**Hand-over after the visit to the switchgear wholesaler**

They want one-hand cable cutter pliers for electricians who wire cabinets. Their fitters now use two-hand cutters and have to put the cable down first. Expected volume is 20,000 a year.

**What it cuts:** copper and aluminium cable up to 18 mm over the sheath and 50 mm² of conductor, fine strands included. No steel wire. About 200 cuts a day, one squeeze each.

**The hand:**
- The wrist should stay straight while the fitter reaches into a cabinet.
- Take a hand's span as 100 mm over the handles.
- A strong man squeezes 300 N at mid-grip, 100 mm from the pivot. Nothing may stay bent.
- The tool opens by itself when the hand relaxes. This may cost no more than 5 N at mid-grip.
- The same hand locks it shut for the bag and frees it again.
- The handles must never come closer than 8 mm, so that no finger is pinched.

**Size:** at most 200 mm long, 70 mm wide when locked, and 350 g. It shares a belt pouch with other tools.

**Surroundings:** damp vans, cable grease, dust. The handles should pass the 1000 V test of IEC 60900. Circuits are switched off, but mistakes happen.

**Upkeep:** a worn joint folds fine strands instead of cutting them. The customer's workshop wants to take up the wear with ordinary hand tools.

**Money:** factory cost of 16 euros at most.

**Our side:** we are a pliers works. Tooling must pay for itself within two years' production, and final assembly is by hand at a bench, with no dedicated line.

The designer's answer:

**What the cable and the hand ask**

The thickest cable decides the opening, and the 300 N squeeze decides the steel. At mid-blade, 21 mm from the pivot, that squeeze gives 300 × 100 / 21 = 1.4 kN. The joint's worst case is a thin wire at the very back of the edge, 12 mm out: 300 × 100 / 12 = 2.5 kN. With the hand's own 300 N, the pivot carries 2.8 kN.

**Getting 18 mm between the blades with one squeeze**

1. **One pivot, two crossing levers.** The blades must open about 45° before 18 mm passes between their tips. A 2:1 compound linkage would halve the effort but swing the handles 90°, which is 141 mm of travel at mid-grip. A ratchet would suit the hand's span, but it needs several squeezes per cut and adds pieces to a 16 euro tool.

2. **Blades 33 mm long, opening to 50°.** The tips then stand 20.6 mm apart, and an 18 mm cable seats about 22.5 mm from the pivot. The price is hand span. Over the grips it is about 92 mm close behind the guards, but 2 × 100 × sin 41.5° = 133 mm at mid-grip. Keeping to 100 mm there would limit the opening to about 27° and the cable to about 7 mm. I put the capacity first, but the buyer has still to choose.

3. **Hollow edges.** Straight edges round an 18 mm cable at that place stand 47° apart and need a friction of tan 23.5° = 0.43 to hold it. Edges hollowed to a radius of 39.8 mm meet it at 17° to the centreline and need 0.30. The tips also cross first, which shuts the cable in.

4. **Head turned 30° to the lower grip and 15° to the upper.** The blades point down into the cabinet while the wrist stays straight.

**Levers that bring a flat joint to a round grip**

5. **Forged 42CrMo4.** Milling one lever from plate would start with about 180 × 60 × 12 mm, or 1 kg of steel, for a tool of 290 g. Forging dies should pay at 40,000 of each lever in two years. Both levers share one blade and joint-plate shape. The plates are 6 mm thick, and the blades thin to 1.8 mm at the tip to save weight.

6. **Heels and necks.** Each plate lies on one side of the joint face, but a grip should be centred on it. So each lever has a heel that rises to the other side and carries the tang centrally. The front neck is 4.6 mm thick where the latch straddles it, with a 2 mm radius where it meets the heel.

7. **Steel stops.** Lugs meet 4° beyond the locked position. The edges overlap by at least 1.4 mm there, and the grips are still more than 10 mm apart. After a cut, the squeeze ends on steel and not on fingers.

**A joint that can be set again**

8. **Stepped bolt with a lock nut.** A rivet would be cheaper, but nobody could take up its wear. The 8.48 mm journal bears on 5 mm of the front lever and 2.5 mm of the rear one: 2,800 / (8.48 × 2.5) = 132 MPa on average. The bolt screws into the rear lever, is turned by a slot in its tip until 0.02 mm of play is left, and is locked by a 13 mm nut.

9. **Spring inside the joint.** A spring between the handles would catch on cables and lie in the hand's way. Three turns of 1.2 mm wire fit round the levers' hubs, in facing grooves 2.6 mm deep. The rate is about 2.8 N mm per degree. The spring is wound 28° at the open stop and 82° at the shut stop, so it gives at most 82 × 2.8 = 230 N mm, or 2.3 N at mid-grip. Rubbing makes this about 3 N for the hand.

**Locking with the thumb**

10. **A latch astride the upper lever's neck.** One cheek drops behind the rear joint plate and props it. The spring pushes with about 28 N, on a line about 1 mm past the latch's pin, so the load keeps the latch in. On the pin this is 28 / (3 × 3.6) = 2.6 MPa, little for acetal; creep at the corner that props the plate is to be tested warm. The click is a pip moulded inside the cheek, which saves a separate ball and spring.

**Grips that stay on and insulate**

11. **Two shots, moulded on the lever.** The tangs curve with the hand, and a stiff sleeve can't be pushed over such a curve. Dipping gives one soft material and little control of the wall. A polypropylene sleeve therefore covers the tang, keys into its dimples and comes up as a smooth pad on which the hand can glide. A thermoplastic elastomer forms the rest. Plastic reaches 4 mm past the steel's end, and guards keep the hand off the bare head.

**How each piece is made**

- **Levers:** drop forged with 7° of draft and a flat parting in the joint plane, then milled, drilled, hardened on both blades and the front joint plate (edges about 55 HRC), ground and chrome plated against damp. Inside corners are round where the cutter goes, except as yet at the foot of the rear heel. The thread stays outside the hardened zone, and the fits stay free of plating.
- **Bolt:** cold headed in 23MnB4, thread rolled, hardened, journal and shoulder ground. The head stays a plain round shape.
- **Spring:** coiled from spring steel wire with two straight legs.
- **Latch:** moulded, with two slides that meet at the pip.
- **Sleeves and grips:** moulded round the finished lever. Pins centre the tang during the first shot, and the second fills their holes.
- **Bought:** M8 × 0.75 thin nut, and a 3 × 12 mm centre-grooved pin.

**Order of assembly**

1. Mould sleeve and grip on each lever.
2. Grease the front lever's groove and lay the spring in, one leg in its slot.
3. Lay the rear lever on, nearly wide open. With a thin blade between the joint faces, push the free leg round until it drops into its slot.
4. Screw the bolt through the front lever into the rear one, set the play, and jam the nut.
5. Shut the levers, push the latch over the neck and press its pin in.
6. Oil, make a trial cut, test the insulation, and lock.

**Check against the brief**

- **18 mm cable:** met for room (20.6 mm at the tips). Cutting 50 mm² and fine strands with 300 N is to be tested.
- **One squeeze per cut:** to be tested along with this.
- **Straight wrist:** provided for by the head's angle; to be tested in the hand.
- **Hand span of 100 mm:** missed for thick cable. Above about 7 mm the hand must start close behind the guards, or a second hand must help. Before release the buyer must choose: one squeeze with this wide grip, or a ratchet, which keeps to the span but takes several squeezes and more pieces.
- **300 N without lasting bend:** missed at the foot of the rear heel, whose sharp corners will settle slightly on first use. As nothing may stay bent, that foot needs a radius before release, sized from its stress and cleared by the front lever. The rest is to be tested: I estimate up to 800 MPa at the front neck's notches, against a yield of about 880.
- **200 cuts a day:** not shown. The front neck's fatigue life at that stress must be worked out before release, and the wear of edges and joint tested.
- **Opens by itself, at most 5 N:** the force is met, with about 3 N. Opening is missed: where the spring must lift a lever's whole weight, I expect it to stop at about 37°. That shuts out an 18 mm cable, which needs 45°, so before release the spring must be made to push harder at the open stop, with the hand still under 5 N and the wire's life worked out.
- **Locks and frees with one hand:** provided for; the thumb's effort is to be tested. The thumb must push the latch right home. Prising the locked grips apart bends the latch pin from an estimated 50 to 75 N, as the latch is made to hold the spring only. This stays open: the buyer must say what pull the lock has to stand, and the pin be sized for it.
- **Handles 8 mm apart:** met, over 10 mm at the shut stop.
- **Length, width, mass:** met, with about 180 mm, 60 mm and 290 g against 200 mm, 70 mm and 350 g.
- **1000 V:** to be tested. The soft grip's thin lip along the pad is a place to watch.
- **Damp, dust and cable grease:** to be tested, the grease on the elastomer, which oil can swell. Only the joint faces keep the spring's grease in.
- **Wear taken up with ordinary tools:** met, with a screwdriver, a 13 mm spanner and 0.75 mm of room for the bolt to screw deeper.
- **16 euros:** not costed. Forging, the shared blade shape, the one-piece latch and the bought nut and pin serve it.
- **Tooling and bench:** payback is not costed; assembly needs only hand tools and a small press.

The changes named above for release are not yet in the model: it still has the wide one-squeeze grip without a ratchet, the spring and latch pin as described, and the sharp corners at the foot of the rear heel.

design.py (build123d, millimetres) builds the pieces and their assembly, and ends with product, the parts list, where each made piece names the folder of its shop programs. Its other words: bodies: what moves as one, the first standing still; joins: how the copies of a body hold; joints: a tree, each at 0 in the pose drawn; after: joints that move first; holds_by: the pair that keeps a setting, or hand, or load; flexible: thin and springy; stops: copies that meet at the end of a range; followers: pushed along until they touch; springs: their two ends; order: each copy with the way it comes from, and how far; show: about six seconds of the product at work; stands: false if it is held, hung or bolted down; limbs: a latch, tab or flap that bends as part of its piece; yearly: how many are made in a year; spec: the ratings, loads, sizes and flows of such a product; turn: leaves its place by turning.

FILE: design.py
"""One-hand cable shears with an angled head, an opening spring in the joint and a thumb latch."""
from functools import cache
from math import cos, radians, sin, sqrt, tan

from build123d import *


def spots(place, *points):
    """Points of a shifted and turned frame, in the frame outside it."""
    return [tuple((place * Pos(point)).position)[:2] for point in points]


FLIP = Rot(180, 0, 0)
UPRIGHT = (Align.CENTER, Align.CENTER, Align.MIN)

# Head. The pivot is the origin, the blades point to -X, the joint face is Z = 0.
HEAD_ANGLE = 30  # head to handles
HEAD = Rot(0, 0, HEAD_ANGLE)
OPEN, SQUEEZE = 50, 4  # degrees from latched to the open and the shut stop; open, an 18 mm cable lies deep in the blades
PRELOAD = 28  # degrees that the spring is still wound at the open stop
END_PLAY = 0.02  # all the play of the joint, set by turning the bolt and locked by the nut
DRAFT, EDGE_R, CORNER_R = 7, 1, 2  # a forging die fills no sharper corners on tips and lugs
PLATE_T, PLATE_HALF, PLATE_BACK, PLATE_R = 6, 12, 14.2, 3
TIP_X, TIP_HALF, TIP_T = -33, 8.5, 1.8
TAPER_X, THIN_X = -5, -8  # from here to its tip the blade narrows, and thins
HOLLOW_AT, HOLLOW_R, BEVEL = (-16, 40), 39.8, 32  # the cutting edge
THROAT_X, THROAT_ANGLE, THROAT_DRAFT, THROAT_R = -10.5, 76, 12, 2
THROAT = Plane(Pos(THROAT_X, 0) * Rot(0, 0, THROAT_ANGLE) * Rot(THROAT_DRAFT - 90, 0, 0))
PANEL_AT, PANEL, PANEL_DEPTH = (10.2, 1), (3.4, 17), 0.4

# Joint
RECESS_D, RECESS_DEPTH = 15, 1
SEAT = PLATE_T - RECESS_DEPTH
HUB_D, GROOVE_W, GROOVE_DEPTH, FLOOR_R = 11.5, 3, 2.6, 0.5  # the spring lies round two hubs, which bear on the bolt up to the joint face
GROOVE_R = (HUB_D + GROOVE_W) / 2
WIRE_D, COIL_R, TURNS, COIL_PITCH, LEG_L = 1.2, 6.75, 3, 1.25, 7  # music wire
LEG_Z = TURNS * COIL_PITCH / 2
SLOT_X = COIL_R + (WIRE_D - GROOVE_W) / 2  # a leg bears on its slot's outer wall
SLOT_FROM, SLOT_TO = sqrt(GROOVE_R ** 2 - SLOT_X ** 2), LEG_L + WIRE_D
HEAD_D, HEAD_RIM, DOME_D, DOME_R, CROWN_D, HEAD_H, BREAK = 13.5, 1, 12.4, 6, 9.5, 2.3, 0.3
BORE_D, JOURNAL_D, PILOT_L = 8.5, 8.48, 2.5  # H7/f7; the journal runs on through the joint face into the rear lever
THREAD_D, THREAD_PITCH, BLANK_D = 8, 0.75, 7.5  # M8 x 0.75, in the rear lever and the nut
PILOT_DEPTH = PILOT_L + 2 * THREAD_PITCH  # the rear lever's bore clears the thread's run-out, with room to take up wear
BOSS_D, BOSS_H, NUT_SEAT = 16.5, 8, 7  # a boss on the rear lever's back, faced for the nut, lengthens that thread
NUT_AF, NUT_H = 13, 4  # ISO 4035
JOURNAL_L, BOLT_L = SEAT + END_PLAY + PILOT_L, 16.5
DRIVE_W, DRIVE_DEPTH = 1.2, 1.6  # a screwdriver's slot in the bolt's tip

# Grips. X runs from the middle of the mouth, Y outward; a row (inner edge, outer edge) every ROW_STEP.
UPPER_ANGLE = 15
UPPER_MOUTH, LOWER_MOUTH = Pos(20.8, 16.7) * Rot(0, 0, UPPER_ANGLE), Pos(25, -7) * FLIP
UPPER_ROOT, LOWER_ROOT = HEAD.inverse() * UPPER_MOUTH, HEAD.inverse() * LOWER_MOUTH  # the mouths on the levers
GRIP_L, END_R, ROW_STEP, MOULD_DRAFT = 121.5, 3.5, 12, 1
UPPER_ROWS = [(-5.5, 5.5), (-6.5, 6), (-7.5, 6.5), (-8.5, 6), (-9.5, 4.5), (-11, 2.5), (-13.5, 0), (-16.5, -3), (-20, -6), (-22.5, -9), (-24, -12)]
LOWER_ROWS = [(-5.5, 5.5), (-6.5, 6), (-7.5, 6.5), (-7.5, 8), (-5, 10.5), (-2, 13), (1, 14.5), (2, 15), (0, 14.5), (-0.5, 13), (-0.5, 11.5)]
GRIP_HALF_W = [7, 7.5, 8, 8.5, 8.8, 9, 9.2, 9.4, 9.4, 9.2, 8.8]
GUARD_RIM = [(0, -5.5), (16, -7.5), (28, -8.2), (34, -6), (34, 3.5), (23, 8), (14.5, 18.5), (6.5, 12.5), (0, 6)]
GUARD_FACE = [(0.5, -1.5), (15, -5), (23.5, -5.5), (26, -4), (26, -1), (20, 5), (15, 11), (8.5, 5.5), (0.5, 1)]
GUARD_RADII = [(0.5, 0.5), (30, 30), (8, 2), (2, 1), (2, 1), (10, 3), (4.5, 1.5), (12, 12), (0.5, 0.5)]  # on rim and face
GUARD_FLANK = [(0, 0), (5, 0.15), (8.5, 0.5), (12, 1)]  # height, and share of the way from rim to face
GUARD_ROOF, GUARD_LEAN = [(-1, 8), (14.5, 11), (24, 10.5), (35, 6)], 7  # the side's facets, which lean in toward the tip
SCOOP = Pos(24.5, -0.5, 10.5) * Rot(0, 0, 37) * Rot(-4, 38, 0)  # the facet behind the guard, for thumb or finger
# Where the hard sleeve is left bare for the hand to glide on: corners, and their radii.
UPPER_PAD = [(30, 9), (33, 4.5), (50, 2), (77, -2.5), (82, -11.5), (124, -21.5), (124, 9)], [1, 4, 100, 9, 0.6, 1, 1]
LOWER_PAD = [(30.5, 10), (32, 4), (36, -5), (74, 4.5), (81.5, 12), (103, 11.5), (124, 8.5), (124, 18), (30.5, 18)], [5, 5, 7, 10, 0.6, 100, 1, 1, 1]
TANG_FROM, TANG_L, TANG_H, TANG_HALF_W = 1.5, 117.5, (9.2, 8), 5.6
KEY_ROWS, DIMPLE_D, DIMPLE_DEPTH = (2, 3), 3, 0.6  # dimples in each side of a tang; the sleeve fills these and can't be pulled off
UPPER_STAYS, LOWER_STAYS, STAY_D = (4, 6), (7, 9), 3.6  # at these rows the mould's pins centre the tang by its dimples; the grip fills their holes
SLEEVE_FROM, SLEEVE_L, SLEEVE_WALL = 8, 119.5, (1.2, 1.6, 1.5)  # inner, outer and side wall
CORE_AT, CORE_SCALE = (15, 4, 0), 0.82  # the guard's hard core lies under about 2 mm of skin
CORE_FRONT = Plane((SLEEVE_FROM, -2), z_dir=(3, 1, 0))  # it begins further forward where the guard is high
CORE_SLOTS, CORE_SLOTS_AT, CORE_SLOT, CORE_PITCH, CORE_WEB = 3, (14.5, 12.2), (1.8, 12), 4.5, 3  # they core it out to ribs on a web

# Latch
PIN_AT, PIN_D, PIN_L = (21.5, 6.7), 3, 12  # ISO 8742: its grooved middle third bites in the neck's drilled hole
PIN = Pos(PIN_AT) * Rot(0, 0, UPPER_ANGLE - HEAD_ANGLE)  # square to the grip's mouth
EYE_D = 3.2  # runs on the pin's plain ends
CATCH_AT, CATCH_ANGLE = (12.9, 5.4), 84  # the rear cheek bears on the rear plate's back, with its corner past centre
CATCH = Pos(CATCH_AT) * Rot(0, 0, CATCH_ANGLE)
LATCH_W, LATCH_SLOT, LATCH_NOSE, LATCH_EDGE_R = PIN_L, 4.8, 13.4, 0.8
LATCH_OUTLINE = [*spots(CATCH, (0, 0), (LATCH_NOSE, 0)), (18, 18.8), (21.2, 17.4), (21.2, 10.6), (25.6, 9.3), (24.2, 2.4)]
LATCH_RADII = [1, 1.5, 8, 1.5, 0.8, 3.4, 1.5]
RELEASE = 65  # degrees until its back lies on the guard
PIP_AT, PIP_R, PIP_H = (15.8, 6.2), 2, 0.55  # the detent: a pip inside the rear cheek, which springs aside for it
DETENTS = [PIP_AT, *spots(Pos(PIN_AT) * Rot(0, 0, -RELEASE), Vector(PIP_AT) - Vector(PIN_AT))]  # its seats in the neck, latched and released
DETENT_DEPTH = 0.3  # the pip still presses there
BRIDGE_FRONT, BRIDGE_BACK, BRIDGE_R = 13.6, 15.8, 0.5  # the underside of the bridge between the cheeks, before and behind the pip

# Necks, between joint plate and tang
STEP_X, HEEL_X, HEEL_T = 12.7, 14.4, 5.8  # the heels rise to each side of the joint face and centre the tangs on it
ROOT_L, ROOT_HALF = 4.5, 4.8  # inside the grip's mouth
NECK_T, NECK_RELIEF, RELIEF_X, LATCH_ROOM = LATCH_SLOT, 0.2, 12, 5.1  # the front neck is milled thin for the latch
SHOULDER_R = THROAT_R  # where the thin neck meets the heel behind the pin
LATCH_Z = NECK_T - LATCH_SLOT / 2
FRONT_ROOT = spots(UPPER_ROOT, (-0.5, -ROOT_HALF), (ROOT_L, -ROOT_HALF), (ROOT_L, ROOT_HALF))
FRONT_NECK = [(8, -10.3), (14, -10.3), *FRONT_ROOT, (15.5, PLATE_HALF), (8, PLATE_HALF)]
LUG_X, FRONT_LUG_T, REAR_LUG_T, LUG_STOCK = 21.5, 1.5, 3.5, 1  # the lugs' milled faces meet when the blades are shut
SHUT_STOP = Rot(0, 0, SQUEEZE) * Pos(14, -PLATE_HALF)
FORGED_STOP = [(x, x * tan(radians(SQUEEZE)) - PLATE_HALF - LUG_STOCK) for x in (HEEL_X, LUG_X)]
FRONT_LUG = [*FORGED_STOP, (LUG_X, 0), (HEEL_X, 0)]
FRONT_HEEL = [*FORGED_STOP, (LUG_X, -3.2), *FRONT_ROOT, (22, 10.2), (20.5, 4), (HEEL_X, -1.5)]
REAR_HEEL = [(STEP_X, -21.2), *spots(LOWER_ROOT, (ROOT_L, ROOT_HALF), (ROOT_L, -ROOT_HALF), (0.5, -ROOT_HALF)), (STEP_X, -12.4)]
REAR_NECK = [(-7, -10.3), *REAR_HEEL[1:-1], (14, -12.7), (12, -5), (-4, -5)]
REAR_LUG = [(STEP_X, -18), (LUG_X - 1, -18), (LUG_X - 1, LUG_STOCK - PLATE_HALF), (STEP_X, LUG_STOCK - PLATE_HALF)]
OPEN_STOP = Rot(0, 0, -OPEN) * CATCH  # where the rear plate's back meets the front heel
RELIEF_D, STOP_L = 6, 14  # milled reliefs along the catch and the stops
CORNER_RELIEF, CORNER_DEPTH = *spots(SHUT_STOP, (-0.8, 0.8 - RELIEF_D / 2)), 1  # keeps the front plate's corner off the rear lug's foot
CATCH_FOOT = (CATCH_AT[0] - (CATCH_AT[1] + PLATE_HALF) / tan(radians(CATCH_ANGLE)), -PLATE_HALF)


def rounded(points, radius):
    """A polygon with round corners."""
    with BuildSketch() as outline:
        with BuildLine():
            FilletPolyline(*points, radius=radius, close=True)
        make_face()
    return outline.face()


def drafted(face, height, angle, edge_r=0):
    """A pad above or below the parting plane, with draft and a round edge."""
    with BuildPart() as part:
        extrude(face, abs(height), dir=(0, 0, 1))
        draft(part.faces().sort_by(Axis.Z)[1:-1], Plane.XY, angle)
        if edge_r:
            fillet(part.edges().group_by(Axis.Z)[-1], edge_r)
    return part.part if height > 0 else part.part.mirror(Plane.XY)


def forged_pad(points, height):
    return drafted(rounded(points, CORNER_R), height, DRAFT, EDGE_R)


def oval(x, y0, y1, half_w, angle):
    """A full oval across X, whose halves lean in from the parting plane."""
    y, half, top = (y0 + y1) / 2, (y1 - y0) / 2, half_w * 16 / 15
    lean = half - top * tan(radians(angle))
    poles = [(-half, 0), (-lean, top), (-0.85 * lean, top), (0.85 * lean, top), (lean, top), (half, 0)]
    return Wire([Edge.make_bezier(*[(x, y + v, side * z) for v, z in poles]) for side in (1, -1)])


def bar(rows, start, end, angle):
    """A smooth bar through rows (y0, y1, half width), cut square at its start and rounded at its end."""
    curve = Edge.make_spline(rows, parameters=[i * ROW_STEP for i in range(len(rows))]).geom_adaptor()
    end_r = END_R * (rows[-1][1] - rows[-1][0]) / ROW_STEP

    def at(x, shut=0):
        y0, y1, half_w = curve.Value(x).Coord()
        return oval(x, y0 + shut * end_r, y1 - shut * end_r, half_w * (1 - 0.7 * shut), angle)

    body = Solid.make_loft([at(start + (end - end_r - start) * i / 24) for i in range(25)])
    cap = Solid.make_loft([at(end - end_r * (1 - sin(radians(a))), 1 - cos(radians(a))) for a in (0, 30, 60, 90)])
    return body + cap


def tang_rows(rows, inner=0, outer=0, side=0):
    """The tang follows the middle of its grip and tapers toward the end; walls may be added round it."""
    heights = [TANG_H[0] + (TANG_H[1] - TANG_H[0]) * i / (len(rows) - 1) for i in range(len(rows))]
    return [((a + b - h) / 2 - inner, (a + b + h) / 2 + outer, TANG_HALF_W + side) for (a, b), h in zip(rows, heights)]


def on_rows(rows, numbers):
    return Locations(*[(i * ROW_STEP, sum(rows[i]) / 2) for i in numbers])


def tang(rows, stays):
    above = 0.1
    dimple = Pos(0, 0, TANG_HALF_W + above) * drafted(Face(Wire.make_circle(DIMPLE_D / 2)), -DIMPLE_DEPTH - above, 2 * DRAFT, FLOOR_R)
    with BuildPart() as part:
        add(bar(tang_rows(rows), TANG_FROM, TANG_L, DRAFT))
        with on_rows(rows, KEY_ROWS + stays):
            add([dimple, FLIP * dimple], mode=Mode.SUBTRACT)
    return part.part


def gullet(stock):
    """The room over the hollow bevel, in front of the throat."""
    slope, below, above = tan(radians(BEVEL)), 4, 8
    with BuildSketch() as land:  # the blunt land that the edge is forged with; it runs round into the throat
        with Locations(HOLLOW_AT):
            Circle(HOLLOW_R - 0.4)
        split(bisect_by=THROAT)
        fillet(land.vertices().sort_by(Axis.Y)[0], THROAT_R)
    with BuildPart() as part:
        with Locations((*HOLLOW_AT, stock - below)):
            Cone(HOLLOW_R - below / slope, HOLLOW_R + above / slope, below + above, rotation=(0, 0, 90), align=UPRIGHT)
        split(bisect_by=THROAT)
        fillet([e for e in part.edges() if e.bounding_box().size.Z > 1 and e.center().Y < HOLLOW_AT[1]], THROAT_R)
        add(drafted(land.face(), above, -THROAT_DRAFT))
    return part.part


def jaw(stock):
    """Blade and joint plate, alike on both levers; stock is what the forging leaves on the bevel."""
    with BuildPart() as part:
        with BuildSketch() as outline:
            with BuildLine():
                Polyline((TAPER_X, PLATE_HALF), (PLATE_BACK, PLATE_HALF), (PLATE_BACK, -PLATE_HALF), (TAPER_X, -PLATE_HALF))
                for side in (1, -1):
                    TangentArc((TAPER_X, side * PLATE_HALF), (TIP_X, side * TIP_HALF), tangent=(-1, 0))
                Line((TIP_X, TIP_HALF), (TIP_X, -TIP_HALF))
            make_face()
            fillet(outline.vertices().group_by(Axis.X)[-1], PLATE_R)
            fillet(outline.vertices().group_by(Axis.X)[0], CORNER_R)
        extrude(amount=PLATE_T)
        draft(part.faces().sort_by(Axis.Z)[1:-1], Plane.XY, DRAFT)
        with BuildSketch(Plane.XZ):
            with BuildLine():
                back = TangentArc((THIN_X, PLATE_T), (TIP_X, TIP_T), tangent=(-1, 0))
                Polyline(back @ 1, (TIP_X, PLATE_T + 1), (THIN_X, PLATE_T + 1), back @ 0)
            make_face()
        extrude(amount=PLATE_HALF, both=True, mode=Mode.SUBTRACT)
        plate, blade = (face.edges() for face in part.faces() if face.normal_at().Z > 0.5)
        fillet(set(plate) ^ set(blade), EDGE_R)
        add(gullet(stock), mode=Mode.SUBTRACT)
    return part.part


def spring_groove():
    """The ring round the hub, with the slot for a leg."""
    with BuildPart() as part:
        with BuildSketch():
            Circle(HUB_D / 2 + GROOVE_W)
            Circle(HUB_D / 2, mode=Mode.SUBTRACT)
            SlotCenterPoint((SLOT_X, -(SLOT_FROM + SLOT_TO) / 2), (SLOT_X, -SLOT_TO), GROOVE_W)
        extrude(amount=GROOVE_DEPTH)
        fillet(part.edges().group_by(Axis.Z)[-1], FLOOR_R)
    return part.part


def front_forging(stock=0):
    with BuildPart() as part:
        add([jaw(stock), forged_pad(FRONT_NECK, HEEL_T), forged_pad(FRONT_LUG, FRONT_LUG_T), forged_pad(FRONT_HEEL, -HEEL_T)])
        add(UPPER_ROOT * tang(UPPER_ROWS, UPPER_STAYS))
        with BuildSketch(Plane.XY.offset(PLATE_T)):  # sunken panel
            with Locations(PANEL_AT):
                RectangleRounded(*PANEL, 0.6)
        extrude(amount=-PANEL_DEPTH, taper=30, mode=Mode.SUBTRACT)
    return part.part


def rear_forging(stock=0):
    with BuildPart() as part:
        add([FLIP * jaw(stock), forged_pad(REAR_NECK, -HEEL_T), forged_pad(REAR_HEEL, HEEL_T)])
        add([forged_pad(REAR_LUG, side * REAR_LUG_T) for side in (1, -1)])
        add(drafted(Face(Wire.make_circle(BOSS_D / 2)), -BOSS_H, DRAFT, EDGE_R))
        add(LOWER_ROOT * tang(LOWER_ROWS, LOWER_STAYS))
    return part.part


def neck_cuts():
    with BuildPart() as part:
        with BuildSketch(Plane.XY.offset(NECK_T)):  # seat of the latch's front cheek
            Polygon((STEP_X, 15), (STEP_X, -15), *spots(PIN, (LATCH_ROOM, -20), (LATCH_ROOM, 10)), align=None)
        extrude(amount=PLATE_T)
        with BuildSketch(Plane.XY.offset(NECK_RELIEF)):  # room for its rear cheek, and the open stop
            Polygon((RELIEF_X, 15), (RELIEF_X, 0), PIN_AT, (PIN_AT[0], 15), align=None)
            with Locations(OPEN_STOP):
                SlotCenterPoint((STOP_L / 2, RELIEF_D / 2), (0, RELIEF_D / 2), RELIEF_D)
        extrude(amount=-2 * HEEL_T)
        fillet(part.edges().filter_by_position(Axis.Z, NECK_RELIEF, NECK_T).filter_by(Plane.XY), FLOOR_R)
        with BuildPart() as room:  # in which that cheek swings round the pin
            with BuildSketch(Plane.XY.offset(NECK_RELIEF)), Locations(PIN):
                SlotCenterPoint((0, LATCH_ROOM), (0, 0), 2 * LATCH_ROOM)
            extrude(amount=-2 * HEEL_T)
            fillet(room.edges().group_by(Axis.Z)[-1], SHOULDER_R)
        with BuildPart(), Locations((*CORNER_RELIEF, -CORNER_DEPTH)):
            relief = Cylinder(RELIEF_D / 2, 2 * PLATE_T, align=UPRIGHT)
            fillet(relief.edges().filter_by(GeomType.CIRCLE), FLOOR_R)
        with Locations(*[(*at, NECK_RELIEF + DETENT_DEPTH - PIP_R) for at in DETENTS]):
            Sphere(PIP_R, rotation=(90, 0, 0))
    return part.part


@cache
def make_front_lever():
    with BuildPart() as part:
        add(front_forging())
        add(neck_cuts(), mode=Mode.SUBTRACT)
        with BuildSketch(SHUT_STOP):
            SlotCenterPoint((STOP_L / 2, -RELIEF_D / 2), (0, -RELIEF_D / 2), RELIEF_D)
        extrude(amount=PLATE_T, both=True, mode=Mode.SUBTRACT)
        add(spring_groove(), mode=Mode.SUBTRACT)
        with Locations((0, 0, PLATE_T)):
            Cylinder(RECESS_D / 2, 2 * RECESS_DEPTH, mode=Mode.SUBTRACT)
        fillet(part.edges().filter_by_position(Axis.Z, SEAT, SEAT).filter_by(GeomType.CIRCLE), FLOOR_R)
        Hole(BORE_D / 2)
        with Locations(PIN_AT):
            Hole(PIN_D / 2)
    return part.part


@cache
def make_rear_lever():
    with BuildPart() as part:
        add(rear_forging())
        with BuildSketch():  # the plate's back, which bears on the latch and on the open stop
            add(rounded([CATCH_FOOT, (2 * LUG_X, -PLATE_HALF), *spots(CATCH, (STOP_L, 0))], RELIEF_D / 2))
        extrude(amount=-PLATE_T, mode=Mode.SUBTRACT)
        with BuildSketch():  # the lug's face, where it rises before the joint face
            Rectangle(2 * LUG_X, 2 * PLATE_HALF)
        extrude(amount=PLATE_T, mode=Mode.SUBTRACT)
        add(FLIP * spring_groove(), mode=Mode.SUBTRACT)
        split(bisect_by=Plane.XY.offset(-NUT_SEAT))
        Cylinder(BORE_D / 2, 2 * PILOT_DEPTH, mode=Mode.SUBTRACT)
        Hole(THREAD_D / 2)
    return part.part


def bolt_head():
    """The head's outline, from its bearing face round to the axis."""
    with BuildLine() as outline:
        rim = Polyline((HEAD_D / 2, 0), (HEAD_D / 2, HEAD_RIM - BREAK), (HEAD_D / 2 - BREAK, HEAD_RIM), (DOME_D / 2, HEAD_RIM))
        dome = RadiusArc(rim @ 1, (CROWN_D / 2, HEAD_H), -DOME_R)
        Line(dome @ 1, (0, HEAD_H))
    return outline.wire()


def make_pivot_bolt():
    with BuildPart() as part:
        with BuildSketch(Plane.XZ):
            with BuildLine():
                add(bolt_head())
                Polyline((0, HEAD_H), (0, 0), (HEAD_D / 2, 0))
            make_face()
        revolve(axis=Axis.Z)
        for d, start, end in ((JOURNAL_D, 0, JOURNAL_L), (BLANK_D, JOURNAL_L, JOURNAL_L + THREAD_PITCH), (THREAD_D, JOURNAL_L + THREAD_PITCH, BOLT_L)):
            with BuildSketch(Plane.XY.offset(-start)):
                Circle(d / 2)
            extrude(amount=start - end)
        chamfer(part.edges().sort_by(Axis.Z)[0], 2 * BREAK)
        with Locations((0, 0, -BOLT_L)):
            Box(THREAD_D, DRIVE_W, 2 * DRIVE_DEPTH, mode=Mode.SUBTRACT)
    return part.part


def make_opening_spring():
    """Closing the handles winds it tighter."""
    with BuildPart() as part:
        with BuildLine() as path:
            coil = Edge.make_helix(COIL_PITCH, 2 * LEG_Z, COIL_R, lefthand=True).moved(Pos(0, 0, -LEG_Z))
            leg = Line((COIL_R, LEG_L, -LEG_Z), coil @ 0)
            add(coil)
            Line(coil @ 1, (COIL_R, -LEG_L, LEG_Z))
        with BuildSketch(Plane(leg @ 0, z_dir=leg % 0)):
            Circle(WIRE_D / 2)
        sweep(path=path.wire(), is_frenet=True)
    return part.part


def latch_blank():
    with BuildPart() as part:
        add(drafted(rounded(LATCH_OUTLINE, LATCH_RADII), LATCH_W / 2, MOULD_DRAFT, LATCH_EDGE_R))
        mirror(about=Plane.XY)
        with Locations(PIN_AT):
            Hole(EYE_D / 2)
    return part.part

def latch_slot(way):
    """The room between the cheeks, drawn out from the pip to the front (-1) or to the back (1)."""
    parting = Plane.YZ.offset(PIP_AT[0])
    with BuildPart() as part:
        with BuildSketch(parting), Locations((BRIDGE_BACK if way > 0 else BRIDGE_FRONT, 0)):
            RectangleRounded(BRIDGE_BACK, LATCH_SLOT, BRIDGE_R, align=(Align.MAX, Align.CENTER))
        extrude(amount=way * LATCH_W, taper=-MOULD_DRAFT / 2)
        with Locations((*PIP_AT, PIP_H - PIP_R - LATCH_SLOT / 2)):
            Sphere(PIP_R, rotation=(90, 0, 0), mode=Mode.SUBTRACT)
    return part.part


def make_latch():
    with BuildPart() as part:
        add(latch_blank())
        for way in (-1, 1):
            add(latch_slot(way), mode=Mode.SUBTRACT)
    return part.part


@cache
def guard():
    """The wedge that keeps the hand off the head: a rounded rim and a faceted side."""
    with BuildPart() as part:
        for z, share in GUARD_FLANK:
            with BuildSketch(Plane.XY.offset(z)):
                add(rounded([Vector(a) * (1 - share) + Vector(b) * share for a, b in zip(GUARD_RIM, GUARD_FACE)],
                            [a * (1 - share) + b * share for a, b in GUARD_RADII]))
        loft()
        with BuildSketch(Plane.XZ.rotated((-GUARD_LEAN, 0, 0))):
            Polygon(*GUARD_ROOF, (GUARD_ROOF[-1][0], 15), (GUARD_ROOF[0][0], 15), align=None)
        extrude(amount=25, both=True, mode=Mode.SUBTRACT)
        split(bisect_by=Plane(SCOOP), keep=Keep.BOTTOM)
        mirror(about=Plane.XY)
    return part.part


def shank(rows):
    return bar([(*row, w) for row, w in zip(rows, GRIP_HALF_W)], ROW_STEP, GRIP_L, MOULD_DRAFT)


@cache
def guard_core():
    depth = GUARD_FLANK[-1][0]
    with BuildSketch() as outline:
        RectangleRounded(*CORE_SLOT, 0.7)
    slot = Pos(0, 0, CORE_WEB / 2 + depth) * drafted(outline.face(), -depth, MOULD_DRAFT)
    with BuildPart() as part:
        add(scale(guard(), CORE_SCALE, about=CORE_AT, mode=Mode.PRIVATE))
        split(bisect_by=CORE_FRONT)
        with Locations(CORE_SLOTS_AT), GridLocations(CORE_PITCH, 0, CORE_SLOTS, 1):
            add([slot, FLIP * slot], mode=Mode.SUBTRACT)
    return part.part


def sheath(rows, stays):
    # the buried part of a hard sleeve
    with BuildPart() as part:
        add([guard_core(), bar(tang_rows(rows, *SLEEVE_WALL), SLEEVE_FROM, SLEEVE_L, MOULD_DRAFT)])
        with on_rows(rows, stays):
            Hole(STAY_D / 2)
    return part.part


def pad_zone(pad):
    with BuildPart() as part:
        add(drafted(rounded(*pad), max(GRIP_HALF_W) + 2, 2 * MOULD_DRAFT))
        mirror(about=Plane.XY)
    return part.part


def sleeve_body(rows, pad, stays):
    with BuildPart() as part:
        add(shank(rows))
        add(pad_zone(pad), mode=Mode.INTERSECT)
        add(sheath(rows, stays))
    return part.part


def hard_sleeve(rows, pad, stays):
    """First shot, polypropylene: it insulates the tang, fills the guard and comes up as the gliding pad."""
    with BuildPart() as part:
        add(sleeve_body(rows, pad, stays))
        add(tang(rows, stays), mode=Mode.SUBTRACT)
    return part.part


def grip_body(rows):
    with BuildPart() as part:
        add([guard(), shank(rows)])
    return part.part


def soft_grip(rows, pad, stays, lever):
    """Second shot, elastomer: the skin of the guard, and that which the hand holds by."""
    with BuildPart() as part:
        add(grip_body(rows))
        for room in (pad_zone(pad), sheath(rows, stays), lever):
            add(room, mode=Mode.SUBTRACT)
    return part.part


def upper_insert():
    return UPPER_ROOT.inverse() * make_front_lever()


def lower_insert():
    return LOWER_ROOT.inverse() * make_rear_lever()


def make_upper_sleeve():
    return hard_sleeve(UPPER_ROWS, UPPER_PAD, UPPER_STAYS)


def make_lower_sleeve():
    return hard_sleeve(LOWER_ROWS, LOWER_PAD, LOWER_STAYS)


def make_upper_grip():
    return soft_grip(UPPER_ROWS, UPPER_PAD, UPPER_STAYS, upper_insert())


def make_lower_grip():
    return soft_grip(LOWER_ROWS, LOWER_PAD, LOWER_STAYS, lower_insert())


def make_latch_pin():
    # drawn without the three ridges that its grooves throw up
    with BuildPart() as part:
        Cylinder(PIN_D / 2, PIN_L, align=UPRIGHT)
        fillet(part.edges().filter_by(GeomType.CIRCLE), PIN_D / 4)
    return part.part


def make_lock_nut():
    with BuildPart() as part:
        with BuildSketch():
            RegularPolygon(NUT_AF / 2, 6, major_radius=False)
        extrude(amount=NUT_H)
        with BuildPart(mode=Mode.INTERSECT) as turned:
            Cylinder(NUT_AF / 2 + 1, NUT_H, align=UPRIGHT)
            chamfer(turned.edges().filter_by(GeomType.CIRCLE), 0.8)
        Hole(THREAD_D / 2)
    return part.part


LIFT = 11.7  # the guards are the lowest points
JOINT = Pos(0, 0, LIFT)


def placed(x, y, z):
    """A point of the head in the product."""
    return list((JOINT * HEAD * Pos(x, y, z)).position)


if __name__ == "__main__":
    assembly = Compound(children=[
        JOINT * HEAD * make_front_lever(),  # Front lever-1
        JOINT * UPPER_MOUTH * make_upper_sleeve(),  # Upper sleeve-1
        JOINT * UPPER_MOUTH * make_upper_grip(),  # Upper grip-1
        JOINT * HEAD * make_rear_lever(),  # Rear lever-1
        JOINT * LOWER_MOUTH * make_lower_sleeve(),  # Lower sleeve-1
        JOINT * LOWER_MOUTH * make_lower_grip(),  # Lower grip-1
        JOINT * HEAD * Pos(0, 0, SEAT + END_PLAY) * make_pivot_bolt(),  # Pivot bolt-1
        JOINT * HEAD * make_opening_spring(),  # Opening spring-1
        JOINT * Pos(0, 0, -NUT_SEAT) * FLIP * make_lock_nut(),  # Lock nut-1
        JOINT * HEAD * Pos(0, 0, LATCH_Z) * make_latch(),  # Latch-1
        JOINT * HEAD * Pos(*PIN_AT, LATCH_Z - PIN_L / 2) * make_latch_pin(),  # Latch pin-1
    ])

product = {
    "name": "Cable shears",
    "yearly": 20000,
    "pieces": {
        "Front lever": {"folder": "front_lever", "material": "alloy steel 42CrMo4", "finish": "chrome"},
        "Rear lever": {"folder": "rear_lever", "material": "alloy steel 42CrMo4", "finish": "chrome",
                       "threads": [{"male": False, "d": THREAD_D, "pitch": THREAD_PITCH, "from": [0, 0, -PILOT_DEPTH], "to": [0, 0, -NUT_SEAT]}]},
        "Upper sleeve": {"folder": "upper_sleeve", "material": "PP", "finish": "#c4088a plastic"},
        "Lower sleeve": {"folder": "lower_sleeve", "material": "PP", "finish": "#46464b plastic"},
        "Upper grip": {"folder": "upper_grip", "material": "TPE", "finish": "#202022 plastic"},
        "Lower grip": {"folder": "lower_grip", "material": "TPE", "finish": "#202022 plastic"},
        "Pivot bolt": {"folder": "pivot_bolt", "material": "bolt steel 23MnB4", "finish": "chrome",
                       "threads": [{"male": True, "d": THREAD_D, "pitch": THREAD_PITCH, "from": [0, 0, -JOURNAL_L - THREAD_PITCH], "to": [0, 0, -BOLT_L]}]},
        "Opening spring": {"folder": "opening_spring", "material": "spring steel", "finish": "steel", "flexible": True},
        "Latch": {"folder": "latch", "material": "acetal (POM)", "finish": "#c4088a plastic"},
        "Latch pin": {"bought": "centre-grooved pin ISO 8742 3x12", "material": "stainless steel 303", "finish": "steel"},
        "Lock nut": {"bought": "ISO4035 M8x0.75"},
    },
    "bodies": {"front": ["Front lever-1"], "latch": ["Latch-1"],
               "rear": ["Rear lever-1", "Lower sleeve-1", "Lower grip-1", "Pivot bolt-1", "Lock nut-1"]},
    "joins": [
        ["Upper sleeve-1", "Front lever-1", "overmould"], ["Upper grip-1", "Upper sleeve-1", "overmould"],
        ["Lower sleeve-1", "Rear lever-1", "overmould"], ["Lower grip-1", "Lower sleeve-1", "overmould"],
        ["Latch pin-1", "Front lever-1", "press"],
    ],
    "joints": [
        # The hand closes the levers against the spring; the latch keeps them at 0
        {"name": "cut", "type": "hinge", "on": "front", "moves": "rear", "at": placed(0, 0, 0), "axis": [0, 0, -1],
         "range": [-SQUEEZE, OPEN], "after": {"latch": RELEASE}, "holds_by": "hand"},
        # At 0 the latch lies on the rear plate's back; while the grips are squeezed it has a few degrees more
        {"name": "latch", "type": "hinge", "on": "front", "moves": "latch", "at": placed(*PIN_AT, LATCH_Z), "axis": [0, 0, -1],
         "range": [0, RELEASE], "after": {"cut": -SQUEEZE / 2}, "holds_by": ["Latch-1", "Front lever-1"]},
    ],
    # The latch's bridge bends while the pip rides from seat to seat; about 5 N at the nose move it out of either
    "limbs": [{"name": "detent", "of": "Latch-1", "box": [[RELIEF_X, 0, -LATCH_W], [2 * PIN_AT[0], 2 * BRIDGE_BACK, 0]],
               "at": placed(PIP_AT[0], BRIDGE_BACK + 1, LATCH_Z), "axis": [cos(radians(HEAD_ANGLE)), sin(radians(HEAD_ANGLE)), 0], "range": [0, 3]}],
    "followers": [{"joint": "detent", "between": ["detent", "Front lever-1"], "toward": -1}],
    "stops": [
        {"joint": "cut", "at": -SQUEEZE, "between": ["Rear lever-1", "Front lever-1"]},
        {"joint": "cut", "at": OPEN, "between": ["Rear lever-1", "Front lever-1"]},
        {"joint": "latch", "at": RELEASE, "between": ["Latch-1", "Upper grip-1"]},
    ],
    "springs": [{"copy": "Opening spring-1", "from": ["front", placed(COIL_R, -LEG_L, LEG_Z)], "to": ["rear", placed(COIL_R, LEG_L, -LEG_Z)]}],
    "order": [
        # Sleeves and grips are not slid on: each is injected round its lever
        {"put": ["Front lever-1"]}, *[{"put": [shot], "from": [1, 0, 0], "travel": 130} for shot in ("Upper sleeve-1", "Upper grip-1")],
        {"put": ["Opening spring-1"], "from": [0, 0, -1], "travel": 20},
        {"group": "rear half", "steps": [{"put": ["Rear lever-1"]}, *[{"put": [shot], "from": [1, 0, 0], "travel": 130} for shot in ("Lower sleeve-1", "Lower grip-1")]]},
        # The rear half is laid on wide open; a blade between the joint faces winds the spring's leg round until it drops into its slot
        {"put": ["@rear half"], "turn": {"at": placed(0, 0, 0), "axis": [0, 0, -1], "angle": OPEN - SQUEEZE}, "from": [0, 0, -1], "travel": 30},
        {"put": ["Pivot bolt-1"], "from": [0, 0, 1], "travel": 25},
        {"put": ["Lock nut-1"], "from": [0, 0, -1], "travel": 15},
        {"put": ["Latch-1"], "from": [-sin(radians(UPPER_ANGLE)), cos(radians(UPPER_ANGLE)), 0], "travel": 20},
        {"put": ["Latch pin-1"], "from": [0, 0, 1], "travel": 15},
    ],
    "show": [
        {"move": {"cut": -SQUEEZE / 2}, "seconds": 0.4}, {"move": {"latch": RELEASE}, "seconds": 0.6},
        {"move": {"cut": OPEN}, "seconds": 1}, {"move": {"cut": -SQUEEZE}, "seconds": 1.2},
        {"move": {"cut": OPEN}, "seconds": 0.8}, {"move": {"cut": -SQUEEZE / 2}, "seconds": 1},
        {"move": {"latch": 0}, "seconds": 0.6}, {"move": {"cut": 0}, "seconds": 0.4},
    ],
    "stands": False,
    # The 300 N are a squeeze, which ends on the steel lugs; the latch holds the spring and isn't made for prising the grips apart
    "spec": {"size": [180, 60, None], "grams": 290,
             "loads": [{"joint": "cut", "newtons": 300}, {"on": "Lower grip-1", "newtons": 300, "way": [0, 1, 0], "at": [100, -22, LIFT]}]},
}
